We keep getting asked for a passive copper breakout cable: one QSFP28 plug for a 100 Gb/s switch port, splitting to four SFP28 plugs for 25 Gb/s servers. It's for data centre crews who plug and unplug with the rack running. It has to reach 3 m. The ports can run RS-FEC if you need it. The first half metre or more should run as one tidy bundle, and each server's run must turn in a 40 mm radius. Keep the whole thing under 500 g. Air at the ports reaches 70 °C, plastics must be flame retardant, the plugs mustn't spoil the ports' shielding, and the contacts must arrive clean.

It goes into standard ports, so follow SFF-8661, 8662 and 8679 for the big plug and SFF-8432, 8071 and 8419 for the small ones. The big body is 18.35 x 8.5 mm and 52.4 mm deep, and two side flaps in the cage catch it 33.8 mm from the tip. Its head outside the cage can be 20 mm long and 19 mm wide, 1.6 mm below the body and 3.4 mm above; only the cable and whatever they pull on may go beyond that, inside the same width. The small body is 13.55 x 8.55 mm and 47.5 mm deep, and a hole in the cage's tongue catches it 45 mm from the tip. Both connectors take a 1.0 mm board edge, with 38 and 20 pads at 0.8 mm. A latched plug must survive an 80 N tug on its cable. One hand should free it from the aisle without tools or touching its neighbours, with 20 N at most. Whatever they pull on should stand 25 N if a plug sticks.

Plan on 50,000 cables a year. We're a cable assembly shop with a small-parts toolroom. Assembly is by hand at the bench, and I want moving side cores in the tools only where there's no way round them.

The designer's answer:

**What the brief comes down to**

Three loads size the plugs: an 80 N tug on a cable while latched, a release pull of at most 20 N, and 25 N on the grip when a plug sticks. The program lists higher loads, for margin: 90 N on a small latch, 125 N on the large boot and 30 N on a tab. The tug may come through a single server's run. The ports fix the outside, so all mechanisms must fit around a 1.0 mm board and a shielded cable in bodies about 8.5 mm high. At 50,000 cables a year, most small-plug pieces are needed 200,000 times.

**Four unbroken legs**

One round cable with eight pairs could run to a splice and fan out there. That adds a joint to every pair, and loss is already the tightest budget. I run four separate legs from board to board, each with two shielded 30 AWG pairs, and hold the first 0.85 m together in a braided PET sleeve with a heat-shrink band at each end. Legs are cut to about 3.4 m, so that 3 m remains after dressing.

A leg is 4.2 mm across and, at eight diameters, bends to 34 mm. Heavier wire would lower the loss, but a 5 mm leg uses up the whole 40 mm. It would also raise the cable from 290 g to about 290 x (5/4.2)² = 411 g, and the product to 546 g. The price of 30 AWG is little or no loss margin at this length, so the link needs RS-FEC and every cable's loss is measured.

**Bodies that open along the cable**

A closed body would need the wired board pushed in from behind. The large board's tongue is 16.4 mm wide and the flap pockets are 1.35 mm deep on each side: 19.1 mm in an 18.35 mm body. So each plug is two shells that meet on the cable's axis, 4.25 mm above the underside, and everything lies down in the open lower shell.

The shells are zinc die castings, nickel plated. Zinc shields, takes M1.6 and M2 threads, and fills walls down to 0.6 mm. Outer faces have 1° of draft. The side pockets open to the joint, so the shell dies need no slides. Ledges carry the board, and keys in its edge notches locate it.

**Freeing the large plug from two flaps**

The cage's flaps spring in behind shoulders 33.8 mm from the tip. A slider of 0.4 mm stainless 304 runs in channels on both sides. Drawn back 2.4 mm, its 22° ramps lift the flaps to the plug's side face, 0.35 mm beyond the shoulder's edge, or 0.30 mm after 0.05 mm of play. Stop plates then meet the ends of their slots, and further pull withdraws the plug.

Two springs of 0.28 mm wire return it. Each gives 0.75 N/mm, so together they push with 2.7 N at home (1.8 mm compressed) and 6.3 N at full stroke (4.2 mm).

The grip is a TPU loop moulded over the slider's bridge, with a 28 x 13.8 mm opening. Its two 2.5 x 1.6 mm rims carry 25 N at 3 MPa.

**Keeping the tooth down under a tug**

In the small plug I could fix the tooth and push the cage's tongue away, but then the release force depends on a tongue I don't control. I retract the tooth instead, on a zinc bell crank.

The pivot's height decides whether it holds. The tug acts 0.33 mm below the plug's underside and 4.1 mm ahead of the pivot. With the pivot on the joint, the lever would be 4.6 mm, and friction at the tooth would need a coefficient of 1.1 to keep it down. With the pivot level with the underside, 0.33/4.1 = 0.08 is enough, and two springs help.

At 80 N the thinnest loaded part of the crank's beak has 4.2 mm² of section, with the load 1.1 mm off its middle: roughly 110 MPa in bending and tension.

A forked tab of PA6 V0 draws the crank's uprights back 1.4 mm at 6.5 mm above the pivot, about 12.6°. The tooth, 0.65 mm proud, ends 0.25 mm inside the shell. The tab's cheeks then stop on the top shell. With 25 N on its paddle, its two arms, each 1.1 x 4.55 mm in section, see about 22 MPa.

**Carrying the tug from jacket to shell**

In a small plug, a brass ferrule is crimped over the folded braid. Its 6.3 mm square flange lies in a groove of both shells: 80 N on 13 mm² is 6 MPa. A TPE boot behind it eases the bend.

In the large plug, a TPU boot is moulded round all four legs. One tugged leg shears its bond over about 97 mm², which is 0.8 MPa. The boot's flange bears on 39 mm² of shell, 2 MPa.

**Keeping the shield closed**

The tooth's window is a hole in the small plug, so a bulkhead closed by the ferrule parts the board's room from the latch. Copper foil over the large plug's braids is wound 9.5 mm square and squeezed about 0.3 mm between the shells. A collar of 0.08 mm spring stainless 301 puts twelve fingers against all four sides of the small cage. The large cage brings its own fingers, so the label there stops 12.4 mm short of the head.

**Boards and joints**

The FR4 boards have bevelled edges, and each carries a small memory, left out of the program, that tells the port what is plugged in. Alone, an unselected large plug's memory would still answer at other addresses, where SFF-8679 asks for silence. So the large board has a bus switch, worked by the port's select line, that cuts the memory off. It measures 3.1 x 2 mm with its leads and lies on the top face, midway across and ahead of the joints. Behind it, 4.4 x 9.4 mm stays free for the memory. On the large board the wire pads of the two faces are staggered by 2.8 mm. UV-cured resin covers the solder joints.

**Tools for 50,000 cables**

- Shells and cranks are die cast, tumbled and plated, the cranks in nickel with PTFE.
- The slider and collar come from progressive dies, with bends no tighter than one thickness.
- The ferrule is cold headed, pierced and annealed, so that it crimps and beds in softly.
- Tabs, boots and caps are moulded. The large boot's tool needs two side slides, because the grooves between the legs face sideways. The caps' tools open lengthwise, each with a core that needs no slide. The small boot's tool simply parts on the axis.
- Labels are die cut and springs are coiled.
- Cable, sleeve, heat-shrink, foil, resin and countersunk screws with locking patch are bought. The boards come with the memories and the bus switch soldered on.

**On the bench**

Thread markers, sleeve, bands and ferrules on the legs. Strip them, crimp the ferrules, wrap the foil and mould the boots. Solder the boards, test, and cover the joints.

For a small plug, lay the crank in the bottom shell, then the wired leg. Drop the open fork over it, add the springs and close with two M1.6 screws. Snap on the collar.

For the large plug, lay in board, boot and foil and shrink the band there, then add slider and springs. Close with two M2 screws and one M1.6. Shrink the other band and the markers, program, label and cap.

**Check against the brief**

- *Reach 3 m:* length met at 3.4 m; loss to be tested on every cable, with RS-FEC on. Cable and board loss must be added up before release; if over the limit, the wire or the length must change.
- *Bundle of half a metre:* met, about 0.85 m.
- *40 mm bend:* met at 34 mm by the eight-diameter rule.
- *Under 500 g:* met, 425 g.
- *Port sizes:* met at nominal size. The large head is 18.6 mm wide, 1.6 mm below and 1.5 mm above the body; its tab is 18.8 mm wide. The head's 20 mm length and 1.6 mm drop are right at the limit and must shrink by the casting tolerance.
- *Standards:* to be tested. The bus switch cuts off the memory of a large plug that isn't selected, and is to be tried with the select line off. Impedance at the wire pads is to be measured and the pads trimmed on first articles. The boards are 1.0 mm thick, but their 38 and 20 edge pads at 0.8 mm aren't in the model yet.
- *80 N tug:* crimp, bond and tooth friction are to be tested. The crank's 110 MPa is about half of cast zinc's yield when cold, but the tooth's root is sharp and zinc weakens at 70 °C: the peak there is to be worked out and the root rounded.
- *Release within 20 N:* to be tested. I estimate 5 to 7 N for a small plug, and about 10 N with the cable pulling on it. Dry, rough metal under that pull could bring it near 30 N, which would miss. So the cranks are plated in nickel with PTFE in it, and the release must be tried dry, with the cable pulling; too slick a face would cost hold under the 80 N tug. For the large plug, flap friction and the port's grip are still to be added to the springs' 6.3 N.
- *One hand, no tools, neighbours untouched:* no tools are needed; the grip between close neighbours is to be tried. The small paddle lies only 2 mm above its leg, so the leg must bend aside for the finger; if it can't, the paddle must be raised.
- *25 N on the grip:* met by the TPU loop, whose 3 MPa is far below its strength even at 70 °C. Still to be worked out are the small tab, whose 22 MPa leaves out sharp corners and hot PA6, and the slider's bending at its lug windows; thicken either if it falls short.
- *70 °C and flame retardance:* the small tab is V0; the other plastics must be ordered in suitable grades and tested.
- *Shielding:* to be tested.
- *Clean contacts:* met by TPE caps, 0.1 mm under plug size at the mouth.
- *Side cores:* used only for the large boot, which needs them. Caps from tools that part along the plug would need them too, so the caps' tools open lengthwise, and the caps taper 0.5° that way, inside and out. Their 0.3 mm ribs strip out of the soft TPE once the core is drawn.

design.py (build123d, millimetres) builds the pieces and their assembly, and ends with product, the parts list, where each made piece names the folder of its shop programs. Its other words: bodies: what moves as one, the first standing still; joins: how the copies of a body hold; joints: a tree, each at 0 in the pose drawn; stops: copies that meet at the end of a range; followers: pushed along until they touch; springs: their two ends; cables: drawn only; order: each copy with the way it comes from, and how far; show: about six seconds of the product at work; in_place: wound, tied or threaded where it sits; yearly: how many are made in a year; spec: the ratings, loads, sizes and flows of such a product; tools: tool points with their payload. Part 1 of 2:

FILE: design.py
"""Passive copper breakout cable, 100G: one QSFP28 plug to four SFP28 plugs.

A plug's pieces share one frame: x across, y from the tip toward the cable, z up from the underside.
A pair of numbers is a span (from, to), or a size for the (bottom, top) shell.
"""
from functools import partial
from math import asin, copysign, cos, degrees, pi, radians, sin, sqrt, tan
from types import SimpleNamespace as Sizes

from build123d import *


M2 = dict(d=2, pitch=0.4, long=10, head=3.8, hole=2.2)
M1_6 = dict(d=1.6, pitch=0.35, long=8, head=3, hole=1.8)
HEAD_SCREW = Sizes(**M2, x=6.3, y=56.5)
NOSE_SCREW = Sizes(**M1_6, x=0, y=30.5)  # under the QSFP's label
CLAMP_SCREW = Sizes(**M1_6, x=4.4, y=36)  # on each side of an SFP's ferrule

QSFP = Sizes(  # SFF-8661 module, SFF-8679 card; the last 12.4 before the head are bare metal for the cage's fingers
    wide=18.35, face=(0, 8.5), nose=7.4, head_y=(52.4, 72.4), head_wide=18.6, head_face=(-1.6, 10),
    card_y=(1.7, 28), card_wide=15.4, tongue_wide=16.4, seats=(10.8, 19.5),
    label_wide=15, label_y=(10, 40), cap_deep=24, stroke=2.4, screws=(HEAD_SCREW, NOSE_SCREW), screw_side=0)
SFP = Sizes(  # SFF-8432 module, SFF-8419 card
    wide=13.55, face=(0, 8.55), nose=10.4, head_y=(47.5, 56.5), head_wide=13.9, head_face=(-1.35, 9.75),
    card_y=(3.2, 28), card_wide=9.2, tongue_wide=9.2, seats=(13.6, 19.5),
    label_wide=10.5, label_y=(13, 37), cap_deep=21.5, stroke=1.4, screws=(CLAMP_SCREW,), screw_side=1)

# Both kinds of plug
JOINT_Z = 4.25  # the shells meet on the cable's axis
WALL, FLOOR, PARTING, LEAD_IN = 1.05, 0.85, 0.75, 1.1
DRAFT_OUT, DRAFT_IN, EDGE_R, SHELL_R, FLOOR_R = 1, 2, 0.4, 0.5, 0.3
PLAY, ROOM = 0.05, 0.2  # a close clearance; and the play, in all, of what slides or lies in a seat
CARD_Z, CARD_GAP, CARD_BEVEL, CARD_R, PAD_PITCH = (2.25, 3.25), 0.3, 0.3, 0.6, 0.8
SEAT_LONG, SEAT_LAP, KEY_LONG, KEY_DEEP, FOOT_LONG = 3.6, 0.7, 1.4, 0.6, 0.8
WIRE_PAD_Y, COVER_LONG, COVER_HIGH = (26.4, 23.6), 5.6, 1.2  # the pads on the two faces are staggered
LABEL_T, LABEL_R, HEAD_LAND, BOSS = 0.1, 1, 0.3, 3.5
CAP_WALL, CAP_R, CAP_GRIP, CAP_DRAFT = 1.2, 0.7, 0.05, 0.5
RIBS, RIB_PITCH, RIB_WIDE, RIB_HIGH = 5, 3.5, 1.8, 0.3

# QSFP bus switch, a VSSOP-8 package on the card's top face
SWITCH = Sizes(y=12, wide=2.3, long=2, high=0.9, leads_wide=3.1, lead=0.2, lead_t=0.15, pitch=0.5)

# QSFP nose and side latch, SFF-8661
STOP_Y, STOP_WIDE, HOOD_Z = 4.2, 10.8, (4.9, 7)
SHOULDER_Y = STOP_Y + 29.6
CHANNEL_DEEP, LEAD_DEEP, LEAD_LONG = 0.45, 0.35, 1.2
# QSFP slider and tab
STRIP_T, STRIP_R, ARM_HIGH, FINGER_HIGH = 0.4, 0.4, 5.5, 2
DIP_Y, DIP_DEEP, DIP_ANGLE, CREST_LONG = (33.7, 45), 0.9, 22, 1
PLATE_Y, PLATE_HIGH, PLATE_SLOT = (41.5, 44), 6.6, 0.7
LUG_Y, LUG_TIP_X, LUG_WINDOW_Y, LUG_WINDOW_HIGH = 59.2, 6.3, (58.3, 62.5), 3.2
BRIDGE_Y, BRIDGE_HOLE, BRIDGE_HOLE_X = (73, 79), 2.4, (-6, -2, 2, 6)
RETURN = Sizes(wire=0.28, d=2, coils=14, free=9.8, fitted=8, x=6.9)
DIP_RUN = DIP_DEEP / tan(radians(DIP_ANGLE))
FINGER_Y = (DIP_Y[0] - DIP_RUN - CREST_LONG - DIP_DEEP, PLATE_Y[0])
TAB_Y, TAB_Z, TAB_WIDE, TAB_RIM, LOOP_Y = (BRIDGE_Y[0], 116), (10.3, 11.9), 18.8, 2.5, (81, 109)
FLARE_Y, FLARE, FLARE_R = (90, 107), 3.2, 20  # the tab's end stands off the cable
# QSFP cable entry
THROAT_WIDE, TAPE_T, TAPE_Y, TAPE_SQUEEZE = 13.9, 0.15, (60, 67), 0.3
FLANGE_Y, FLANGE_WIDE, BOOT_NECK = (68.6, 70.6), 14, 9.8
COLLAR_LONG, COLLAR_HIGH, COLLAR_R, TAIL_LONG = 2, 11.4, 3, 6

# SFP nose and latch post, SFF-8432
HOOD_WIDE, HOOD_LOW = 11.9, 2.2
POST_Y, POST_WIDE, POST_HIGH, POST_TIP = (42.35, 45), 2.6, 0.65, 0.8
WINDOW_Y, WINDOW_WIDE = (41.7, 47.2), (6, 8.4)
GROOVE_Y, GROOVE_DEEP = (50.5, 53), 0.4
# SFP latch: a bell crank whose pivot lies level with the plug's underside, in line with the cage's pull on the tooth
PIVOT_Y, PIVOT_D, PIVOT_LONG, SWING = 49.1, 1.3, 12.2, 13
LATCH_X, LATCH_Y, LATCH_TOP, HUB_Z = (2.35, 3.9), (47.2, 48.5), 7.3, (0.95, 3)
BEAK_WIDE, BEAK_TOP, TROUGH_TILT = 3.4, (1.1, 2.5), 11.5
KEEPER_X, KEEPER_LONG = (5.4, 6.15), 1.8
LIFTER = Sizes(wire=0.25, d=1.6, coils=12, free=6.5, fitted=5, x=3.1, opening=1.2)
# SFP pull tab
PRONG_X, PRONG_Y, PRONG_Z = 2.3, (41.4, 44.7), 1.75
YOKE_LONG, YOKE_Z, CHEEK_Y = 2, (6.5, 7.5), 43.5
YOKE_END = LATCH_Y[0] + (YOKE_Z[0] - HUB_Z[1]) * tan(radians(DRAFT_OUT))
ARM_X, ARM_TOP, EAR_LONG, EAR_Z = (4.1, 5.2), 5.4, 2, -1.2
KNEE_Y, LANDING_Y = 59.5, (69, 71.5)  # each arm slants from its knee up to the paddle
PADDLE_Y, PADDLE_Z, PADDLE_WIDE, PADDLE_R, PADDLE_RIM, DISH_DEEP = (67.5, 86), (8.35, 9.75), 13.6, 3, 1.6, 0.5
PADDLE_RIBS, PADDLE_RIB_PITCH, PADDLE_RIB_WIDE = 6, 2.4, 1
# SFP collar and cable entry
NECK_Y, NECK_DEEP = 39, 0.15
EMI = Sizes(t=0.08, r=SHELL_R, band_y=(39.2, 41.7), lip_x=4.15, pip=1.5,
            finger=[(41, 0), (42.2, 0), (46, 0.8), (46.8, 0.7)], wide=1.9, top=(-4.5, -2, 2, 4.5), side=(-2.5, 0, 2.5))
BULKHEAD_Y, SADDLE_Y = (32, 38), 50.4
FERRULE_Y, FERRULE_D, FERRULE_SQUARE, FERRULE_SQUARE_R, FERRULE_FLANGE_T = (33, 40.5), 5.6, 6.3, 1, 1
FERRULE_BORE, CRIMP_Y = 4.7, (36.9, 37.7)  # the bore passes jacket and folded braid
DENT_LONG, DENT_DEEP, DENT_SPRING = 1, 0.1, 0.04
BOOT_LONG, BOOT_STRAIGHT, BOOT_D = 10, 4.5, (7.4, 6.8)
BOOT_FLANGE_Y, BOOT_FLANGE_D, BOOT_NECK_D = (54.3, 55.4), 6.3, 5.5

# The cable: four legs of two 30 AWG twinax pairs each
LEG_D, SLEEVE_D, STRANDS, STRAND_D, BRAID_PITCH = 4.2, 11.2, 6, 0.6, 32
BRAID_T, LOBE_TOUCH = 0.2, 1.6  # a leg's braid, folded back; how wide two legs touch in the boot
TAPE_WIDE = 2 * (LEG_D + 2 * BRAID_T + TAPE_T)
BAND_T, PLUG_BAND_R, PLUG_BAND_LONG, SPLIT_D, SPLIT_LONG = 0.35, 420, 60, (SLEEVE_D, 10.2), (38, 72)
MARKER_LONG, MARKER_T = 14, 0.5
# Wire pads: x of a pair and its face of the card (1: top). Leg by leg, the QSFP's transmit pair, then its receive pair
QSFP_PAIRS = [((5.4, 1), (-5.4, 0)), ((5.4, 0), (-5.4, 1)), ((3, 1), (-3, 0)), ((3, 0), (-3, 1))]
SFP_PAIRS = ((-2.2, 1), (2.6, 1))  # where these two arrive: receive, transmit
# A pair's plus core, minus core and drain: diameter, and place outward of the pair's pads and of the leg's axis.
WIRES = ((0.75, -PAD_PITCH / 2, 0.4), (0.75, PAD_PITCH / 2, 1.2), (0.25, 1.5 * PAD_PITCH, 1.75))

QSFP_LIES = (-153, -180, 10.8, 15, 203, 1.5)
SFP_LIE = [(90.5, -159, 5.8, -29, 180), (119.5, -166, 8, -20, -90), (146, -167, 8, -7, -90), (166, -168, 5.8, -7, 180)]
COIL_AT, STEP, LAY, TIGHT, LEG_ANGLES = (-12, 5), 40, 22.5, 3, (135, 45, 225, 315)
TRUNK_AT, SPLIT_AT, SPLIT_R, LOOPS_AT = 150, -84, 146.5, -130
TRUNK = [(173, 7), (158, 6), (143, 7), (143, 7), (146, 6), (147, 6)]
LOOPS = [(147, 5.2, 3), (149, 5.2, 4), (147, 5.2, 4), (137, 5.2, 4), (128, 5.2, 4), (121, 5.2, 4),
         (121, 5.2, 3.5), (123, 5.2, 3.5), (122, 5.2, 4), (119, 5.2, 4), (135, 5.2, 4), (136, 12, 4),
         (134, 15, 4), (130, 15, 4), (130, 12, 4), (134, 9, 3.5), (135, 9, 3.5), (134, 9, 3),
         (133, 7, 5), (142, 15, 5), (147, 18, 4), (147, 18, 4), (144, 19, 4), (148, 18, 4)]
FAN = [[(140, 27, 10), (153, -12, 6), (149, -47, 6)], [(147, 26, 10), (158.5, -22, 7), (153, -60, 8)],
       [(139.5, 27, 16.5), (153, -19, 14), (157, -65, 10.5)], [(148, 22, 17), (161, -9, 14), (172, -43, 10)]]


def span(pair):
    return pair[1] - pair[0]


def mid(pair):
    return sum(pair) / 2


def about(middle, long):
    return middle - long / 2, middle + long / 2


def both(x, y, z=0):
    return [(-x, y, z), (x, y, z)] if x else [(0, y, z)]


def across(y):
    """The plane square to the cable's axis at y; its normal points along the cable."""
    return Plane((0, y, JOINT_Z), x_dir=(1, 0, 0), z_dir=(0, 1, 0))


def inside(plug, top, depth):
    """The level that lies depth inside the outer face of the top or bottom shell."""
    return plug.face[top] + (-depth if top else depth)


def half_of(top, high):
    """The top or bottom shell's share of a height that lies about the joint."""
    return JOINT_Z, JOINT_Z + (high if top else -high) / 2


def pad(wide, ys, zs, x=0, slope=DRAFT_IN, r=EDGE_R, end_r=0, mode=Mode.ADD):
    """A block with round corners that narrows from zs[0] to its end at zs[1]; with x, one on each side."""
    with BuildPart() as block:
        with BuildSketch():
            RectangleRounded(wide, span(ys), r)
        extrude(amount=abs(span(zs)))
        if slope:
            draft(block.faces().filter_by(Axis.Z, reverse=True), Plane.XY, slope)
        if end_r:
            fillet(block.edges().group_by(Axis.Z)[-1], end_r)
    with Locations(*both(x, mid(ys), zs[0])):
        add(block.part, rotation=(0, 180 * (span(zs) < 0), 0), mode=mode)


pocket = partial(pad, mode=Mode.SUBTRACT)
recess = partial(pocket, slope=0)
room = partial(pocket, r=2 * EDGE_R, end_r=FLOOR_R)


def bore(d, ys, x=0):
    """A round seat in the joint, along the cable; with x, one on each side."""
    with Locations(*both(x, mid(ys), JOINT_Z)):
        Cylinder(d / 2, span(ys), rotation=(90, 0, 0), mode=Mode.SUBTRACT)


def casing(wide, ys, parting, inner, outer):
    """A length of a shell, widest at the die's parting, with the edges of its outer face rounded."""
    with BuildPart() as length:
        pad(wide, ys, (parting, inner), slope=DRAFT_OUT, r=1.5 * SHELL_R)
        pad(wide, ys, (parting, outer), slope=DRAFT_OUT, r=1.5 * SHELL_R, end_r=SHELL_R)
    return length.part


def strip(plane, points, t, r):
    """The section of a bent strip, from its middle line."""
    with BuildSketch(plane) as section:
        with BuildLine():
            FilletPolyline(points, radius=r + t / 2)
        trace(line_width=t)
    return section.sketch


def card_seat(plug, top):
    """The slot in the front wall, and the ledges, keys and feet that hold the card"""
    wall, root, edge = plug.wide / 2 - WALL, (plug.wide - WALL) / 2, plug.card_wide / 2
    ledge, foot, key = (edge - SEAT_LAP, root), (edge - SEAT_LAP + 3 * PLAY, wall - 3 * PLAY), (edge - KEY_DEEP + ROOM / 2, root)
    front = plug.nose + WALL / 2
    if top:
        pad(plug.card_wide, about(front, WALL - 2 * PLAY), (JOINT_Z, CARD_Z[1] + CARD_GAP), slope=0)
    else:
        recess(plug.card_wide + ROOM, about(front, 3 * WALL), (JOINT_Z, CARD_Z[0] - CARD_GAP))
    for y in plug.seats:
        pad(span(ledge), about(y, SEAT_LONG), (inside(plug, top, FLOOR), JOINT_Z if top else CARD_Z[0]), mid(ledge))
        if top:
            for foot_y in about(y, KEY_LONG + FOOT_LONG + 6 * PLAY):
                pad(span(foot), about(foot_y, FOOT_LONG), (JOINT_Z, CARD_Z[1] + ROOM / 2), mid(foot), slope=0, r=EDGE_R / 2)
        else:
            pad(span(key), about(y, KEY_LONG), (CARD_Z[0], JOINT_Z), mid(key), slope=0, r=CARD_R)


def screw_end(plug, s, top):
    """The level at which a screw's hole leaves the top or bottom shell: on the head, the roof or under the label."""
    return (plug.head_face if s.y > plug.head_y[0] else (LABEL_T, plug.face[1]))[top]


def screw_places(plug, s):
    """Where the screws' heads end, with z pointing out of the shell."""
    top = plug.screw_side
    return [Location(point, (0, 0 if top else 180, 0)) for point in both(s.x, s.y, screw_end(plug, s, top))]


def finish_shell(plug, top):
    """The screws' holes; underneath, the label's recess and the chamfer that leads the plug into its cage."""
    for s in plug.screws:
        with Locations(*screw_places(plug, s)):
            if top == plug.screw_side:
                CounterSinkHole(s.hole / 2, s.head / 2 + HEAD_LAND, counter_sink_angle=90)
            else:
                Hole(s.d / 2)
    if not top:
        recess(plug.label_wide + ROOM, about(mid(plug.label_y), span(plug.label_y) + ROOM), (0, LABEL_T), r=LABEL_R)
        with Locations((0, plug.nose, 0)):
            Box(plug.head_wide, sqrt(2) * LEAD_IN, sqrt(2) * LEAD_IN, rotation=(45, 0, 0), mode=Mode.SUBTRACT)


def make_qsfp_shell(top):
    p, half = QSFP, partial(half_of, top)
    parting, roof, (head, rear) = inside(p, top, PARTING), inside(p, top, FLOOR), p.head_y
    passage, side = 2 * (LEG_D + TAPE_T) + ROOM, p.wide / 2
    channel, flap = side - CHANNEL_DEEP, side - CHANNEL_DEEP - DIP_DEEP
    with BuildPart() as shell:
        add(casing(p.wide, (0 if top else p.nose, head + 1), parting, JOINT_Z, p.face[top]))
        add(casing(p.head_wide, p.head_y, parting, JOINT_Z, p.head_face[top]))
        # rooms for the card and the pairs, the nose screw's boss, the saddle that squeezes the braid tape, and the boot's groove
        room(p.wide - 2 * WALL, (p.nose + WALL, p.card_y[1] + 3 * ROOM), (JOINT_Z, roof))
        room(THROAT_WIDE, (p.card_y[1] - 1, head + WALL), (JOINT_Z, roof))
        pad(BOSS, about(NOSE_SCREW.y, BOSS), (roof, JOINT_Z), r=BOSS / 2 - ROOM)
        room(passage, (head - 1, HEAD_SCREW.y), (JOINT_Z, roof))
        room(passage, (head + 2 * WALL, FLANGE_Y[1]), half(2 * LEG_D))
        pocket(TAPE_WIDE + ROOM, about(mid(TAPE_Y), span(TAPE_Y) + 2 * ROOM), half(TAPE_WIDE - TAPE_SQUEEZE - PLAY))
        pocket(FLANGE_WIDE + 2 * ROOM, about(mid(FLANGE_Y), span(FLANGE_Y) + ROOM), half(BOOT_NECK))
        pocket(BOOT_NECK + ROOM, (mid(FLANGE_Y), rear + 1), half(BOOT_NECK))
        # channels for the slider's arms and fingers, and pockets for the cage's flaps and the arms' dips
        recess(2, (DIP_Y[1], rear + 1), half(ARM_HIGH + ROOM), channel + 1)
        recess(2, (FINGER_Y[0] - 2 * ROOM, FINGER_Y[1]), half(FINGER_HIGH + ROOM), flap + 1)
        recess(2, (SHOULDER_Y, DIP_Y[1] + DIP_DEEP + p.stroke + 2 * ROOM), half(ARM_HIGH + ROOM), flap + 1)
        # slots for the stop plates: their ends limit the stroke, their outer lips hold the arms in
        lip, flare = flap + STRIP_T + 3 * PLAY, PLATE_HIGH / 2 * tan(radians(DRAFT_OUT))
        pocket(PLATE_SLOT + 2 * flare, (PLATE_Y[0] - flare, PLATE_Y[1] + p.stroke + flare), half(PLATE_HIGH + ROOM),
               lip - PLATE_SLOT / 2, slope=DRAFT_OUT, r=ROOM / 2 + flare)
        # a lead on each shoulder, over which a lifted flap slides out
        with BuildSketch(Plane.XY.offset(JOINT_Z)):
            Polygon((side, SHOULDER_Y - LEAD_LONG), (side, SHOULDER_Y + 1), (side - LEAD_DEEP, SHOULDER_Y + 1), (side - LEAD_DEEP, SHOULDER_Y), align=None)
            mirror(about=Plane.YZ)
        extrude(amount=span(half(ARM_HIGH + ROOM)), dir=(0, 0, 1), mode=Mode.SUBTRACT)
        # spring pockets, and slots for the lugs
        seat = RETURN.d + 1.5 * ROOM
        recess(seat, (LUG_Y - 1.5 * ROOM, LUG_Y + STRIP_T + RETURN.fitted), half(seat), RETURN.x, r=EDGE_R / 2)
        recess(3, (LUG_Y - STRIP_R - ROOM, LUG_Y + STRIP_T + p.stroke + 2 * ROOM), half(seat), channel, r=EDGE_R / 2)
        if top:
            # the hood clears the host's connector; its notch is the stop face
            recess(p.wide + 2, (-1, p.nose), (JOINT_Z, HOOD_Z[0]))
            room(p.wide - 2 * WALL, (-1, p.nose), HOOD_Z)
            recess(STOP_WIDE, (-1, STOP_Y), (HOOD_Z[1], p.face[1]))
        card_seat(p, top)
        finish_shell(p, top)
    return shell.part

def make_sfp_shell(top):
    p = SFP
    parting, roof, (head, rear) = inside(p, top, PARTING), inside(p, top, FLOOR), p.head_y
    seat, keeper_y, spring_y = (PIVOT_D + ROOM) / 2, about(PIVOT_Y, KEEPER_LONG), (SADDLE_Y - 1, LATCH_Y[1] + LIFTER.fitted)
    with BuildPart() as shell:
        add(casing(p.wide, (0 if top else p.nose, NECK_Y), parting, HOOD_LOW if top else JOINT_Z, p.face[top]))
        add(casing(p.wide - 2 * NECK_DEEP, (NECK_Y - 1, head + 1), parting, JOINT_Z, inside(p, top, NECK_DEEP)))
        add(casing(p.head_wide, p.head_y, parting, JOINT_Z, p.head_face[top]))
        # a bulkhead parts the card's room from the latch's; the ferrule closes it, and its square flange lies in a groove
        for ys in ((p.nose + WALL, BULKHEAD_Y[0]), (BULKHEAD_Y[1], SADDLE_Y)):
            room(p.wide - 2 * WALL, ys, (JOINT_Z, roof), r=SHELL_R)
        bore(FERRULE_BORE + ROOM, (BULKHEAD_Y[0] - 1, FERRULE_Y[0]))
        bore(FERRULE_D + 2 * PLAY, FERRULE_Y)
        pocket(FERRULE_SQUARE + ROOM, about(FERRULE_Y[0] + FERRULE_FLANGE_T / 2, FERRULE_FLANGE_T + ROOM),
               half_of(top, FERRULE_SQUARE + ROOM), slope=DRAFT_OUT, r=ROOM)
        # the saddle: seats for the leg and the boot, troughs for the latch springs, slots for the tab's arms
        bore(LEG_D + 1.5 * ROOM, (SADDLE_Y - 1, rear))
        bore(BOOT_FLANGE_D + ROOM, about(mid(BOOT_FLANGE_Y), span(BOOT_FLANGE_Y) + ROOM))
        bore(BOOT_NECK_D, (BOOT_FLANGE_Y[1], rear + 1))
        bore(LIFTER.d + 3 * PLAY, spring_y, LIFTER.x)
        recess(2 * mid(ARM_X), spring_y, half_of(top, LIFTER.opening))
        pocket(span(ARM_X) + 2 * ROOM + PLAY, (SADDLE_Y - 1, rear + 1), (JOINT_Z, ARM_TOP + ROOM if top else roof), mid(ARM_X))
        if top:
            # the hood is open underneath for the host's connector; its cheeks guard the card
            recess(p.wide + 2, (p.nose - PLAY, NECK_Y + 1), (HOOD_LOW, JOINT_Z))
            flare = 2 * (roof - HOOD_LOW) * tan(radians(DRAFT_OUT))
            pocket(HOOD_WIDE + flare, (-1, p.nose + PLAY), (HOOD_LOW, roof), slope=DRAFT_OUT)
            # a rib between the screws holds the soft ferrule down on its seat, and dents it deeper than the castings scatter
            crown = JOINT_Z - PLAY + FERRULE_D / 2
            pad(FERRULE_D / 2, about(CLAMP_SCREW.y, DENT_LONG), (crown + ROOM, crown - DENT_DEEP), slope=0, r=ROOM)
            # keepers reach down to the latch's pivots; a pip locates the collar
            pad(span(KEEPER_X), (keeper_y[0], SADDLE_Y + 1), (roof, JOINT_Z), mid(KEEPER_X), slope=0, r=ROOM)
            pad(span(KEEPER_X), keeper_y, (JOINT_Z, seat), mid(KEEPER_X), slope=0, r=ROOM)
            pad(EMI.pip, about(EMI.band_y[1] + ROOM / 2 + EMI.pip / 2, EMI.pip), (inside(p, top, NECK_DEEP), p.face[1]), slope=0)
        else:
            # the tooth's window, and the groove across the head
            with BuildSketch() as window:
                Polygon(*both(WINDOW_WIDE[0] / 2, WINDOW_Y[0]), *both(WINDOW_WIDE[1] / 2, WINDOW_Y[1])[::-1], align=None)
                fillet(window.vertices(), 2 * EDGE_R)
            extrude(amount=roof, mode=Mode.SUBTRACT)
            recess(p.head_wide + 2, GROOVE_Y, (p.head_face[0], p.head_face[0] + GROOVE_DEEP))
            # the pivots' seat, whose front wall takes the springs' push and the cage's pull, with a gap for the beak and slots for the keepers
            with BuildSketch(Plane.YZ), Locations((PIVOT_Y + ROOM / 2, roof / 2)):
                SlotCenterToCenter(roof, 2 * seat, rotation=90)
            extrude(amount=KEEPER_X[1] + PLAY, both=True, mode=Mode.SUBTRACT)
            recess(BEAK_WIDE + 1.5 * ROOM, (WINDOW_Y[1] - 1, PIVOT_Y), (roof, 0), r=ROOM)
            recess(span(KEEPER_X) + 2 * PLAY, about(PIVOT_Y, KEEPER_LONG + ROOM), (JOINT_Z, seat - ROOM / 2), mid(KEEPER_X), r=ROOM)
        card_seat(p, top)
        finish_shell(p, top)
    return shell.part

def card_outline(plug):
    """The card's edge: the tongue for the host's connector, and a notch for each key."""
    tongue = (plug.card_y[0], plug.nose - CARD_R)
    with BuildSketch() as outline:
        for wide, ys in ((plug.card_wide, plug.card_y), (plug.tongue_wide, tongue)):
            with Locations((0, mid(ys))):
                Rectangle(wide, span(ys))
        if step := (plug.tongue_wide - plug.card_wide) / 2:
            fillet(outline.vertices().group_by(Axis.Y)[1].sort_by(Axis.X)[1:3], 0.98 * step)
        with Locations(*[notch for y in plug.seats for notch in both(plug.card_wide / 2 - KEY_DEEP + 1, y)]):
            RectangleRounded(2, KEY_LONG + ROOM, CARD_R, mode=Mode.SUBTRACT)
    return outline.sketch


def make_card(plug):
    with BuildPart() as card:
        extrude(card_outline(plug), span(CARD_Z))
        chamfer(card.edges().filter_by(Axis.X).group_by(Axis.Y)[0], CARD_BEVEL)
    return card.part


def make_bus_switch():
    """Each lead is drawn as one strip with the lead opposite."""
    s = SWITCH
    with BuildPart() as switch:
        pad(s.wide, about(0, s.long), (0, s.high), slope=0, r=PLAY)
        for k in range(4):
            pad(s.leads_wide, about((k - 1.5) * s.pitch, s.lead), (0, s.lead_t), slope=0, r=PLAY)
    return switch.part


def make_joint_cover(plug):
    """Resin over a row of solder joints"""
    with BuildPart() as cover:
        pad(plug.card_wide - KEY_DEEP, (-COVER_LONG, 0), (0, COVER_HIGH), slope=10, r=1)
    return cover.part


def make_screw(s):
    """ISO 7046, countersunk with a cross recess."""
    cone = HEAD_LAND + (s.head - s.d) / 2
    with BuildPart() as screw:
        with BuildSketch(Plane.XZ):
            Polygon((0, 0), (0, -s.long), (s.d / 2, -s.long), (s.d / 2, -cone), (s.head / 2, -HEAD_LAND), (s.head / 2, 0), align=None)
        revolve(axis=Axis.Z)
        for turn in (0, 90):
            Box(s.d, s.d / 5, s.d, rotation=(0, 0, turn), mode=Mode.SUBTRACT)
    return screw.part


def make_spring(s):
    with BuildPart() as spring:
        with BuildSketch():
            Circle(s.d / 2)
            Circle(s.d / 2 - s.wire, mode=Mode.SUBTRACT)
        extrude(amount=s.fitted)
    return spring.part


def make_label(plug):
    with BuildPart() as label:
        pad(plug.label_wide, plug.label_y, (0, LABEL_T), slope=0, r=LABEL_R)
    return label.part


def cap_bore(plug, past=0):
    """Smaller than the plug at the mouth, and tighter still toward the closed end."""
    grow = past * tan(radians(CAP_DRAFT)) - CAP_GRIP
    with BuildPart() as bore:
        with BuildSketch():
            RectangleRounded(plug.wide + 2 * grow, plug.face[1] + 2 * grow, EDGE_R + grow)
        extrude(amount=plug.cap_deep + past, taper=CAP_DRAFT)
    return Location((0, plug.cap_deep + past, mid(plug.face)), (90, 0, 0)) * bore.part


def cap_body(plug):
    """Widest at the mouth, for a tool that opens lengthwise"""
    with BuildPart() as body:
        pad(plug.wide + 2 * CAP_WALL, about(0, span(plug.face) + 2 * CAP_WALL), (0, plug.cap_deep + CAP_WALL),
            slope=CAP_DRAFT, r=CAP_R + 0.4, end_r=CAP_R)
    return Location((0, plug.cap_deep, mid(plug.face)), (90, 0, 0)) * body.part


def make_cap(plug):
    with BuildPart() as cap:
        add(cap_body(plug))
        # ribs that follow the taper, rooted a little below the outer face
        for k in range(RIBS):
            y = plug.cap_deep - RIB_WIDE - k * RIB_PITCH - CAP_R
            wall = CAP_WALL - (plug.cap_deep - y) * tan(radians(CAP_DRAFT))
            for top in (0, 1):
                pad(plug.wide, about(y, RIB_WIDE), (inside(plug, top, PLAY - wall), inside(plug, top, -wall - RIB_HIGH)), slope=20)
        add(cap_bore(plug), mode=Mode.SUBTRACT)
    return cap.part


# Middle lines of the slider: an arm, from its tucked tip over the crest that lifts the cage's flap, and the dip
# in which the flap rests and the stop plate lies, to its spring lug; the bridge with both legs
SLIDER_X, BRIDGE_Z = QSFP.wide / 2 - CHANNEL_DEEP + PLAY + STRIP_T / 2, mid(TAB_Z)
ARM_LINE = [(SLIDER_X - DIP_DEEP, FINGER_Y[0]), (SLIDER_X, FINGER_Y[0] + DIP_DEEP), (SLIDER_X, DIP_Y[0] - DIP_RUN),
            *[(SLIDER_X - DIP_DEEP, y) for y in DIP_Y],
            (SLIDER_X, DIP_Y[1] + DIP_DEEP), (SLIDER_X, LUG_Y + STRIP_T / 2), (LUG_TIP_X, LUG_Y + STRIP_T / 2)]
BRIDGE_LINE = [(-SLIDER_X, JOINT_Z), (-SLIDER_X, BRIDGE_Z), (SLIDER_X, BRIDGE_Z), (SLIDER_X, JOINT_Z)]
BRIDGE_AT = Pos(0, mid(BRIDGE_Y), BRIDGE_Z)
TAB_LINE = [(TAB_Y[0], BRIDGE_Z), (FLARE_Y[0], BRIDGE_Z), (FLARE_Y[1], BRIDGE_Z + FLARE), (TAB_Y[1], BRIDGE_Z + FLARE)]


def make_slider():
    joint, arm = Plane.XY.offset(JOINT_Z), [(SLIDER_X - DIP_DEEP, FINGER_Y[1]), *ARM_LINE[4:6], (SLIDER_X, BRIDGE_Y[1])]
    with BuildPart() as slider:
        # the arm keeps its full height from the stop plate to the bridge, for this length carries the pull
        extrude(strip(joint, arm, STRIP_T, STRIP_R), ARM_HIGH / 2, both=True)
        with Locations((SLIDER_X, mid(LUG_WINDOW_Y), JOINT_Z)):
            Box(2 * STRIP_T, span(LUG_WINDOW_Y), LUG_WINDOW_HIGH, mode=Mode.SUBTRACT)
        extrude(strip(joint, ARM_LINE, STRIP_T, STRIP_R), FINGER_HIGH / 2, both=True)
        with Locations((SLIDER_X - DIP_DEEP, mid(PLATE_Y), JOINT_Z)):
            Box(STRIP_T, span(PLATE_Y), PLATE_HIGH)
        mirror(about=Plane.YZ)
        extrude(strip(Plane.XZ.offset(-mid(BRIDGE_Y)), BRIDGE_LINE, STRIP_T, STRIP_R), span(BRIDGE_Y) / 2, both=True)
        # holes that key the moulded tab
        with Locations(*[(x, mid(BRIDGE_Y), BRIDGE_Z) for x in BRIDGE_HOLE_X]):
            Hole(BRIDGE_HOLE / 2)
    return slider.part


def make_qsfp_tab():
    """Its origin is the middle of the bridge, onto which it shrinks."""
    with BuildPart() as tab:
        with BuildSketch(Plane.XY.offset(TAB_Z[0])) as plan:
            with Locations((0, mid(TAB_Y))):
                Rectangle(TAB_WIDE, span(TAB_Y))
            fillet(plan.vertices().group_by(Axis.Y)[-1], TAB_WIDE / 2 - 1)
            with Locations((0, mid(LOOP_Y))):
                SlotOverall(span(LOOP_Y), TAB_WIDE - 2 * TAB_RIM, rotation=90, mode=Mode.SUBTRACT)
        extrude(amount=span(TAB_Z) + FLARE)
        extrude(strip(Plane.YZ, TAB_LINE, span(TAB_Z), FLARE_R), TAB_WIDE, both=True, mode=Mode.INTERSECT)
        add(make_slider(), mode=Mode.SUBTRACT)
    return Part([BRIDGE_AT.inverse() * tab.solid()])


def bundle_section():
    """Four legs that lie two by two, pressed together; the boot fills the grooves between them."""
    with BuildSketch() as section:
        with GridLocations(LEG_D, LEG_D, 2, 2):
            Circle(LEG_D / 2)
        Rectangle(LEG_D + LOBE_TOUCH, LEG_D + LOBE_TOUCH)
    return section.sketch


def make_qsfp_boot():
    rear = QSFP.head_y[1]
    with BuildPart() as boot:
        # flange, neck and collar; then the tail for the band
        for wide, high, r, ys in ((FLANGE_WIDE, BOOT_NECK, 1, FLANGE_Y), (BOOT_NECK, BOOT_NECK, 1, (FLANGE_Y[1], rear)),
                                  (FLANGE_WIDE, COLLAR_HIGH, COLLAR_R, (rear, rear + COLLAR_LONG))):
            with BuildSketch(across(ys[0])):
                RectangleRounded(wide, high, r)
            extrude(amount=span(ys))
        with BuildSketch(across(rear + COLLAR_LONG)):
            Circle(SLEEVE_D / 2 + PLAY)
        extrude(amount=TAIL_LONG)
        extrude(across(FLANGE_Y[0]) * bundle_section(), QSFP.head_y[1], mode=Mode.SUBTRACT)
    return boot.part


def make_tape():
    """Copper foil over the legs' folded braids: wound square, and drawn as the shells squeeze it"""
    with BuildPart() as tape:
        with BuildSketch(across(TAPE_Y[0])):
            RectangleRounded(TAPE_WIDE, TAPE_WIDE - TAPE_SQUEEZE, LEG_D / 2 + BRAID_T + TAPE_T)
            offset(amount=-TAPE_T, mode=Mode.SUBTRACT)
        extrude(amount=span(TAPE_Y))
    return tape.part


def make_latch():
    r = PIVOT_D / 2
    with BuildPart() as latch:
        # the pivots, the hub, and two uprights with the tab's yoke before them and the springs behind
        with BuildSketch(Plane.YZ), Locations((PIVOT_Y, 0)):
            Circle(r)
        extrude(amount=PIVOT_LONG / 2, both=True)
        with BuildSketch(Plane.YZ):
            Polygon((PIVOT_Y - r, 0), (PIVOT_Y + r, 0), (LATCH_Y[1], HUB_Z[1]), (LATCH_Y[0], HUB_Z[1]),
                    (LATCH_Y[0], HUB_Z[0]), (PIVOT_Y - r, HUB_Z[0]), align=None)
        extrude(amount=LATCH_X[1], both=True)
        pad(span(LATCH_X), LATCH_Y, (HUB_Z[1], LATCH_TOP), mid(LATCH_X), slope=DRAFT_OUT, r=ROOM)
        # the beak, and under it the tooth: a triangle in plan, with a slope that rides over the cage's tongue
        with BuildSketch(Plane.YZ):
            Polygon((POST_Y[0], NECK_DEEP), (PIVOT_Y, NECK_DEEP), (LATCH_Y[1], BEAK_TOP[1]), (POST_Y[0], BEAK_TOP[0]), align=None)
        extrude(amount=BEAK_WIDE / 2, both=True)
        with BuildSketch(Plane.XY.offset(-POST_HIGH)):
            Polygon(*both(POST_TIP / 2, POST_Y[0]), *both(POST_WIDE / 2, POST_Y[1])[::-1], align=None)
        extrude(amount=POST_HIGH + NECK_DEEP)
        with BuildSketch(Plane.YZ):
            Polygon((POST_Y[0], -POST_HIGH), (POST_Y[1] - POST_TIP, -POST_HIGH), (POST_Y[0], NECK_DEEP), align=None)
        extrude(amount=POST_WIDE, both=True, mode=Mode.SUBTRACT)
        # a trough that clears the leg when the tooth is in
        with Locations(Location((0, PIVOT_Y, 0), (TROUGH_TILT, 0, 0))), Locations((0, 0, JOINT_Z)):
            Cylinder(LEG_D / 2 + ROOM, 3 * (PIVOT_Y - POST_Y[0]), rotation=(90, 0, 0), mode=Mode.SUBTRACT)
    return latch.part


def make_sfp_tab():
    """A fork that is open underneath, so that it drops over the wired leg."""
    rear = SFP.head_y[1]
    stop = [(SADDLE_Y - SFP.stroke - (z - JOINT_Z) * tan(radians(DRAFT_IN)), z) for z in (YOKE_Z[1], ARM_TOP)]
    with BuildPart() as tab:
        # arms: a cheek that stops on the saddle, an ear on the head's rear face, then past the boot up to the paddle
        with BuildSketch(Plane.YZ.offset(ARM_X[0])):
            Polygon((PRONG_Y[0], FLOOR), (rear, FLOOR), (rear, EAR_Z), (rear + EAR_LONG, EAR_Z), (KNEE_Y, FLOOR),
                    (LANDING_Y[1], PADDLE_Z[0]), (LANDING_Y[0], PADDLE_Z[1]), (rear, ARM_TOP), *stop[::-1],
                    (CHEEK_Y, YOKE_Z[1]), (PRONG_Y[0], PRONG_Z), align=None)
        extrude(amount=span(ARM_X))
        # prongs that cover the window on each side of the tooth
        with Locations((mid((PRONG_X, ARM_X[0])), mid(PRONG_Y), mid((FLOOR, PRONG_Z)))):
            Box(ARM_X[0] - PRONG_X, span(PRONG_Y), PRONG_Z - FLOOR)
        mirror(about=Plane.YZ)
        # the yoke arches over the leg and pulls the latch's uprights
        with Locations((0, YOKE_END - YOKE_LONG / 2, mid(YOKE_Z))):
            Box(2 * ARM_X[0], YOKE_LONG, span(YOKE_Z))
        bore(LEG_D + 3 * ROOM, (PRONG_Y[1], SADDLE_Y))
        # the paddle, dished for a fingertip
        pad(PADDLE_WIDE, PADDLE_Y, PADDLE_Z, slope=0, r=PADDLE_R, end_r=EDGE_R)
        recess(PADDLE_WIDE - 2 * PADDLE_RIM, (LANDING_Y[1] + 1, PADDLE_Y[1] - PADDLE_RIM),
               (PADDLE_Z[0], PADDLE_Z[0] + DISH_DEEP), r=PADDLE_R - 1)
        # ribs for the thumb on its outer face
        for k in range(PADDLE_RIBS):
            pad(PADDLE_WIDE - 2 * PADDLE_RIM, about(PADDLE_Y[1] - PADDLE_RIM - k * PADDLE_RIB_PITCH, PADDLE_RIB_WIDE),
                (PADDLE_Z[1], PADDLE_Z[1] + RIB_HIGH), slope=30)
    return tab.part


# Middle line of the EMI collar: over the neck's top and sides, with a lip under each edge
EMI_X, EMI_Z = SFP.wide / 2 - NECK_DEEP + EMI.t / 2, [inside(SFP, top, NECK_DEEP - EMI.t / 2) for top in (0, 1)]
EMI_LINE = [(-EMI.lip_x, EMI_Z[0]), (-EMI_X, EMI_Z[0]), (-EMI_X, EMI_Z[1]), (EMI_X, EMI_Z[1]), (EMI_X, EMI_Z[0]), (EMI.lip_x, EMI_Z[0])]


def make_collar():
    with BuildPart() as collar:
        extrude(strip(Plane.XZ.offset(-mid(EMI.band_y)), EMI_LINE, EMI.t, EMI.r), span(EMI.band_y) / 2, both=True)
        # fingers that press on all four sides of the cage's mouth
        finger = extrude(strip(Plane.YZ, EMI.finger, EMI.t, EMI.r), EMI.wide / 2, both=True, mode=Mode.PRIVATE)
        with Locations(*[(x, 0, EMI_Z[1]) for x in EMI.top],
                       *[Location(point, (0, 180, 0)) for point in both(EMI.lip_x + EMI.wide / 2, 0, EMI_Z[0])],
                       *[Location((side * EMI_X, 0, mid(EMI_Z) + z), (0, side * 90, 0)) for side in (-1, 1) for z in EMI.side]):
            add(finger)
    return collar.part


CABLE_AXIS = Axis((0, 0, JOINT_Z), (0, 1, 0))


def make_ferrule(fitted=True):
    """Annealed brass; a square flange keeps it from turning. Fitted, its tail is crimped down on the leg's folded braid and the shells have dented it"""
    (y0, y1), barrel = FERRULE_Y, FERRULE_D / 2
    tail_bore = (LEG_D if fitted else FERRULE_BORE) / 2
    tail = sqrt(tail_bore ** 2 + barrel ** 2 - FERRULE_BORE ** 2 / 4)
    with BuildPart() as ferrule:
        with BuildSketch(Plane.XY.offset(JOINT_Z)):
            Polygon((FERRULE_BORE / 2, y0), (barrel, y0), (barrel, CRIMP_Y[0]), (tail, CRIMP_Y[1]), (tail, y1),
                    (tail_bore, y1), (tail_bore, CRIMP_Y[1]), (FERRULE_BORE / 2, CRIMP_Y[0]), align=None)
        revolve(axis=CABLE_AXIS)
        with BuildSketch(across(y0)):
            RectangleRounded(FERRULE_SQUARE, FERRULE_SQUARE, FERRULE_SQUARE_R)
            Circle(FERRULE_BORE / 2, mode=Mode.SUBTRACT)
        extrude(amount=FERRULE_FLANGE_T)
        if fitted:
            with Locations((0, CLAMP_SCREW.y, JOINT_Z + barrel)):
                Box(FERRULE_D, DENT_LONG + ROOM, 2 * (DENT_DEEP - DENT_SPRING), mode=Mode.SUBTRACT)
    return ferrule.part


def make_sfp_boot():
    rear, (leg, flange, neck) = SFP.head_y[1], (LEG_D / 2, BOOT_FLANGE_D / 2, BOOT_NECK_D / 2)
    with BuildPart() as boot:
        # its flange lies in a groove of both shells
        with BuildSketch(Plane.XY.offset(JOINT_Z)) as side:
            Polygon((leg, BOOT_FLANGE_Y[0]), *[(flange, y) for y in BOOT_FLANGE_Y], (neck, BOOT_FLANGE_Y[1]), (neck, rear), (BOOT_D[0] / 2, rear),
                    (BOOT_D[0] / 2, rear + BOOT_STRAIGHT), (BOOT_D[1] / 2, rear + BOOT_LONG), (leg, rear + BOOT_LONG), align=None)
            fillet(side.vertices().group_by(Axis.Y)[-1].sort_by(Axis.X)[-1], 2 * EDGE_R)
        revolve(axis=CABLE_AXIS)
    return boot.part

def make_band(r, *steps):
    """Heat-shrink tube that bends clockwise at radius r; each step is a bore and the length to which it runs."""
    with BuildPart() as band:
        for wall, mode in ((BAND_T, Mode.ADD), (0, Mode.SUBTRACT)):
            for bore, long in steps:
                with BuildSketch(Plane.XZ):
                    Circle(bore / 2 + wall)
                shoulder = wall if long < steps[-1][1] else 0
                revolve(axis=Axis((r, 0, 0), (0, 0, -1)), revolution_arc=degrees((long + shoulder) / r), mode=mode)
    return band.part


def make_marker():
    with BuildPart() as marker:
        Cylinder(LEG_D / 2 + MARKER_T, MARKER_LONG)
        Hole(LEG_D / 2)
    return marker.part


def lies(x, y, z, heading, roll, pitch=0):
    return Pos(x, y, z) * Rot(0, 0, heading) * Rot(pitch, roll, 0) * Pos(0, 0, -JOINT_Z)


def at(place, *point):
    return (place * Pos(*point)).position


def way(place, *direction):
    return at(place, *direction) - place.position


def on_coil(bearing, r, z):
    return Pos(*COIL_AT, z) * Rot(0, 0, bearing + 180) * Pos(-r, 0, 0)


def along_band(place, r, long):
    return place * Pos(r, 0, 0) * Rot(0, 0, -degrees(long / r)) * Pos(-r, 0, 0)


def run(points, start, end):
    """The stations of a cable that runs smoothly through the points."""
    ways = [(b - a) / (b - a).length ** 2 + (c - b) / (c - b).length ** 2 for a, b, c in zip(points, points[1:], points[2:])]
    return [["frame", point, heading.normalized()] for point, heading in zip(points, [start, *ways, end])]


UP, DOWN, FRONT, REAR = (0, 0, 1), (0, 0, -1), (0, -1, 0), (0, 1, 0)
big, small = lies(*QSFP_LIES), [lies(*row) for row in SFP_LIE]
plug_band = big * Pos(0, QSFP.head_y[1] + COLLAR_LONG, JOINT_Z) * Rot(0, -QSFP_LIES[4], 0)
split_band = on_coil(SPLIT_AT, SPLIT_R, SLEEVE_D / 2 + BAND_T)
trunk_places = [along_band(plug_band, PLUG_BAND_R, PLUG_BAND_LONG), *[on_coil(TRUNK_AT - k * STEP, *row) for k, row in enumerate(TRUNK)], split_band]
_, trunk_points, trunk_ways = zip(*run([place.position for place in trunk_places], way(trunk_places[0], *REAR), way(split_band, *REAR)))
trunk = Edge.make_spline(list(trunk_points), list(trunk_ways), scale=False)


def on_trunk(count):
    """Even stations between the two bands, each heading along y with z up."""
    headings = [(trunk @ (n / count), trunk % (n / count)) for n in range(count + 1)]
    return [Plane(point, x_dir=ahead.cross(Vector(UP)), z_dir=ahead.cross(Vector(UP)).cross(ahead)).location for point, ahead in headings]


sleeved = [*[along_band(plug_band, PLUG_BAND_R, s) for s in (TAIL_LONG, PLUG_BAND_LONG / 2)], *on_trunk(16),
           along_band(split_band, SPLIT_R, SPLIT_LONG[0])]
sleeve = [["frame", place.position, way(place, *REAR)] for place in sleeved]
quarter_turns = on_trunk(round(4 * trunk.length / BRAID_PITCH))


def strand_run(k, hand):
    """One carrier of the braid, wound round the sleeve."""
    places = [place * Rot(0, hand * (90 * n + 360 * k / STRANDS), 0) for n, place in enumerate(quarter_turns)]
    return [["frame", at(place, 0, 0, SLEEVE_D / 2), way(place, hand * pi * SLEEVE_D, BRAID_PITCH, 0).normalized()] for place in places]


def leg_run(k):
    """Leg k, from inside the QSFP head through sleeve and coil into its ferrule."""
    def lay(turn, spread=TIGHT):
        angle = radians(LEG_ANGLES[k] - turn)
        return Vector(spread * cos(angle), 0, TIGHT * sin(angle))

    points = [*[at(big, lay(180) + Vector(0, y, JOINT_Z)) for y in (TAPE_Y[0] - 1, FLANGE_Y[0])],
              *[at(place, lay(0 if n else QSFP_LIES[4] - 180)) for n, place in enumerate(sleeved)],
              at(along_band(split_band, SPLIT_R, SPLIT_LONG[1]), lay(0)),
              *[at(on_coil(LOOPS_AT - n * STEP, r, z), lay((n + 1) * LAY, spread)) for n, (r, z, spread) in enumerate(LOOPS)],
              *map(Vector, FAN[k]),
              *[at(small[k], 0, y, JOINT_Z) for y in (LANDING_Y[1], SFP.head_y[1], FERRULE_Y[0])]]
    return run(points, way(big, *REAR), way(small[k], *FRONT))


legs = [leg_run(k) for k in range(len(small))]
markers = [Plane(point, z_dir=heading).location for leg, fan in zip(legs, FAN) for _, point, heading in leg if point == Vector(fan[0])]

def wire_runs(k):
    """The cores and drains inside leg k, each soldered to its pad on the QSFP card and on the SFP card."""
    def on_card(plug, place, pair, d, offset, heading):
        (x, top), end = pair, plug.card_y[1]
        x, z = x + copysign(1, x) * offset, CARD_Z[top] + (d / 2 if top else -d / 2)
        return [["frame", at(place, x, y, z), way(place, *heading)] for y in (WIRE_PAD_Y[top], end)]

    for start, end in zip(QSFP_PAIRS[k], SFP_PAIRS):
        for d, offset, aside in WIRES:
            aside = copysign(aside, end[0])
            yield d, [*on_card(QSFP, big, start, d, offset, REAR),
                      *[[body, point + Vector(0, 0, aside), heading] for body, point, heading in legs[k][:-1]],
                      *[["frame", at(small[k], aside, y, JOINT_Z), way(small[k], *FRONT)] for y in (SADDLE_Y, FERRULE_Y[0])],
                      *on_card(SFP, small[k], end, d, offset, FRONT)[::-1]]


def covers(plug):
    return [Pos(0, plug.card_y[1], CARD_Z[1]), Pos(0, plug.card_y[1], CARD_Z[0]) * Rot(0, 180, 0)]


if __name__ == "__main__":
    def each(piece, places=(Pos(),), plugs=small):
        return [plug * place * piece for plug in plugs for place in places]

    assembly = Compound(children=[
        big * make_qsfp_shell(1),  # QSFP top shell-1
        big * make_qsfp_shell(0),  # QSFP bottom shell-1
        big * Pos(0, 0, CARD_Z[0]) * make_card(QSFP),  # QSFP card-1
        big * Pos(0, SWITCH.y, CARD_Z[1]) * make_bus_switch(),  # Bus switch-1
        *each(make_joint_cover(QSFP), covers(QSFP), [big]),  # QSFP joint cover
        big * make_slider(),  # QSFP release slider-1
        big * BRIDGE_AT * make_qsfp_tab(),  # QSFP pull tab-1
        *each(make_spring(RETURN), [across(LUG_Y + STRIP_T).location * Pos(x) for x in both(RETURN.x, 0)], [big]),  # Return spring
        big * make_qsfp_boot(),  # QSFP boot-1
        big * make_tape(),  # Braid tape-1
        *each(make_screw(HEAD_SCREW), screw_places(QSFP, HEAD_SCREW), [big]),  # QSFP screw
        *each(make_screw(NOSE_SCREW), screw_places(QSFP, NOSE_SCREW), [big]),  # QSFP nose screw
        big * make_label(QSFP),  # QSFP label-1
        big * make_cap(QSFP),  # QSFP dust cap-1
        *each(make_sfp_shell(1)),  # SFP top shell
        *each(make_sfp_shell(0)),  # SFP bottom shell
        *each(make_card(SFP), [Pos(0, 0, CARD_Z[0])]),  # SFP card
        *each(make_joint_cover(SFP), covers(SFP)[:1]),  # SFP joint cover
        *each(make_latch()),  # SFP latch
        *each(make_spring(LIFTER), [across(LATCH_Y[1]).location * Pos(x) for x in both(LIFTER.x, 0)]),  # Latch spring
        *each(make_sfp_tab()),  # SFP pull tab
        *each(make_collar()),  # EMI spring collar
        *each(make_ferrule(), [Pos(0, 0, -PLAY)]),  # Ferrule
        *each(make_sfp_boot()),  # SFP boot
        *each(make_screw(CLAMP_SCREW), screw_places(SFP, CLAMP_SCREW)),  # SFP screw
        *each(make_label(SFP)),  # SFP label
        *each(make_cap(SFP)),  # SFP dust cap
        plug_band * make_band(PLUG_BAND_R, (SLEEVE_D, PLUG_BAND_LONG)),  # Plug band-1
        split_band * make_band(SPLIT_R, *zip(SPLIT_D, SPLIT_LONG)),  # Split band-1
        *each(make_marker(), plugs=markers),  # Marker
    ])


def made(name, material, finish, **more):
    return {name: {"folder": name.lower().replace(" ", "_"), "material": material, "finish": finish, **more}}


def bought(name, what, material, finish, **more):
    return {name: {"bought": what, "material": material, "finish": finish, **more}}


def screw(name, s):
    thread = {"male": True, "d": s.d, "pitch": s.pitch, "from": [0, 0, -s.d], "to": [0, 0, -s.long]}
    return bought(name, f"ISO 7046 M{s.d}x{s.long} countersunk screw with locking patch", "stainless steel 304", "stainless steel", threads=[thread])


def tapped(plug):
    return [{"male": False, "d": s.d, "pitch": s.pitch, "from": [x, y, JOINT_Z], "to": [x, y, screw_end(plug, s, 1 - plug.screw_side)]}
            for s in plug.screws for x, y, _ in both(s.x, s.y)]


def slide(name, place, axis, point, travel, **more):
    return {"name": name, "type": "slide", "on": "frame", "moves": name, "at": at(place, *point), "axis": way(place, *axis), "range": [0, travel], **more}


def put(place, side, *copies, travel=15):
    return {"put": list(copies), "from": way(place, *side), "travel": travel}


NUMBERED = list(enumerate(small, 1))
CAP_OFF = QSFP.cap_deep + 6


def sfp_steps(n, place):
    # card, ferrule and boot are already on the leg, and go in together
    on = partial(put, place)
    return [
        {"group": f"wired card {n}", "steps": [{"put": [f"SFP card-{n}"]}, {"put": [f"SFP joint cover-{n}"], "in_place": "poured"}]},
        on(DOWN, f"SFP bottom shell-{n}", travel=3), on(UP, f"SFP latch-{n}"), on(UP, f"@wired card {n}"), on(UP, f"Ferrule-{n}", f"SFP boot-{n}"),
        on(UP, f"SFP pull tab-{n}"), on(UP, f"Latch spring-{2 * n - 1}", f"Latch spring-{2 * n}"),
        on(UP, f"SFP top shell-{n}"), on(UP, f"SFP screw-{2 * n - 1}", f"SFP screw-{2 * n}"),
        on(UP, f"EMI spring collar-{n}"), on(DOWN, f"SFP label-{n}", travel=3), on(FRONT, f"SFP dust cap-{n}", travel=CAP_OFF)]


on_big = partial(put, big)
product = {
    "name": "QSFP28 to 4 x SFP28 passive copper breakout cable",
    "yearly": 50000,
    "pieces": {
        **made("QSFP top shell", "zinc", "nickel", threads=tapped(QSFP)),
        **made("QSFP bottom shell", "zinc", "nickel"),
        **made("QSFP card", "FR4", "green plastic"),
        **made("QSFP release slider", "stainless steel 304", "stainless steel"),
        **made("QSFP pull tab", "TPU", "black plastic"),
        **made("Return spring", "stainless steel 304", "stainless steel"),
        **made("QSFP boot", "TPU", "black rubber"),
        **made("QSFP label", "PET", "white plastic"),
        **made("QSFP dust cap", "TPE", "black rubber"),
        **made("SFP top shell", "zinc", "nickel"),
        **made("SFP bottom shell", "zinc", "nickel", threads=tapped(SFP)),
        **made("SFP card", "FR4", "green plastic"),
        **made("SFP latch", "zinc", "nickel"),  # the nickel has PTFE in it
        **made("Latch spring", "stainless steel 304", "stainless steel"),
        **made("SFP pull tab", "PA6 V0", "black plastic"),
        **made("EMI spring collar", "stainless spring steel 301", "stainless steel", flexible=True),
        **made("Ferrule", "brass C260", "nickel", set=True),
        **made("SFP boot", "TPE", "black rubber"),
        **made("SFP label", "PET", "white plastic"),
        **made("SFP dust cap", "TPE", "black rubber"),
        **screw("QSFP screw", HEAD_SCREW),
        **screw("QSFP nose screw", NOSE_SCREW),
        **screw("SFP screw", CLAMP_SCREW),
        **bought("Bus switch", "dual bus switch with active-low enables, VSSOP-8", "resin", "black plastic"),
        **bought("QSFP joint cover", "UV-cure potting resin", "resin", "#d9a521 plastic"),
        **bought("SFP joint cover", "UV-cure potting resin", "resin", "#d9a521 plastic"),
        **bought("Braid tape", "copper foil tape, 7 mm", "copper", "copper"),
        **bought("Plug band", "thin-wall heat-shrink tube 12.7/6.4", "LDPE", "#38393b plastic", flexible=True),
        **bought("Split band", "thin-wall heat-shrink tube 12.7/6.4", "LDPE", "#38393b plastic", flexible=True),
        **bought("Marker", "heat-shrink cable marker sleeve 6.4/3.2", "LDPE", "#f2d90f plastic", flexible=True),
    },
    "bodies": {
        "frame": [],
        "release": ["QSFP release slider-1", "QSFP pull tab-1"],
        "cap": ["QSFP dust cap-1"],
        **{f"{body} {n}": [f"{piece}-{n}"] for n, _ in NUMBERED for body, piece in (("tab", "SFP pull tab"), ("tooth", "SFP latch"), ("cap", "SFP dust cap"))},
    },
    # The ferrules and the braid tape are shut in by the shells, which the screws beside them draw tight
    "joins": [
        ["QSFP pull tab-1", "QSFP release slider-1", "overmould"],
        ["QSFP label-1", "QSFP bottom shell-1", "glue"],
        ["Plug band-1", "QSFP boot-1", "press"],  # shrunk on
        ["Bus switch-1", "QSFP card-1", "glue"],  # soldered
        *[[f"QSFP joint cover-{k}", "QSFP card-1", "glue"] for k in (1, 2)],
        *[[f"{a}-{n}", f"{b}-{n}", how] for n, _ in NUMBERED for a, b, how in (
            ("SFP joint cover", "SFP card", "glue"), ("SFP label", "SFP bottom shell", "glue"), ("EMI spring collar", "SFP bottom shell", "snap"))],
    ],
    "joints": [
        slide("release", big, REAR, (0, mid(PLATE_Y), JOINT_Z), QSFP.stroke),
        slide("cap", big, FRONT, (0, 0, JOINT_Z), CAP_OFF, comes_out=True, holds_by=["QSFP dust cap-1", "QSFP top shell-1"]),
        *[joint for n, place in NUMBERED for joint in (
            slide(f"tab {n}", place, REAR, (0, SADDLE_Y, PRONG_Z), SFP.stroke),
            {"name": f"tooth {n}", "type": "hinge", "on": "frame", "moves": f"tooth {n}",
             "at": at(place, 0, PIVOT_Y, 0), "axis": way(place, -1, 0, 0), "range": [0, SWING]},
            slide(f"cap {n}", place, FRONT, (0, 0, JOINT_Z), CAP_OFF, comes_out=True, holds_by=[f"SFP dust cap-{n}", f"SFP top shell-{n}"]))],
    ],
    "stops": [
        *[{"joint": "release", "at": end, "between": ["QSFP release slider-1", "QSFP top shell-1"]} for end in (0, QSFP.stroke)],
        *[{"joint": f"tab {n}", "at": end, "between": [f"SFP pull tab-{n}", f"SFP {shell} shell-{n}"]}
          for n, _ in NUMBERED for end, shell in ((0, "bottom"), (SFP.stroke, "top"))],
    ],
    "followers": [{"joint": f"tooth {n}", "between": [f"SFP latch-{n}", f"SFP pull tab-{n}"], "toward": -1} for n, _ in NUMBERED],
    "springs": [
        *[{"copy": f"Return spring-{k}", "from": ["release", at(big, *p)], "to": ["frame", at(big, *p) + way(big, 0, RETURN.fitted, 0)]}
          for k, p in enumerate(both(RETURN.x, LUG_Y + STRIP_T, JOINT_Z), 1)],
        *[{"copy": f"Latch spring-{2 * n - 1 + k}", "from": [f"tooth {n}", at(place, *p)], "to": ["frame", at(place, *p) + way(place, 0, LIFTER.fitted, 0)]}
          for n, place in NUMBERED for k, p in enumerate(both(LIFTER.x, LATCH_Y[1], JOINT_Z))],
    ],
    "cables": [
        *[{"d": LEG_D, "finish": "#303133 plastic", "through": leg} for leg in legs],
        *[{"d": d, "finish": "aluminium", "through": wire} for k in range(4) for d, wire in wire_runs(k)],
        {"d": SLEEVE_D, "finish": "black fabric", "through": sleeve},
        *[{"d": STRAND_D, "finish": "#3a3a3c fabric", "through": strand_run(k, hand)} for k in range(STRANDS) for hand in (-1, 1)],
    ],
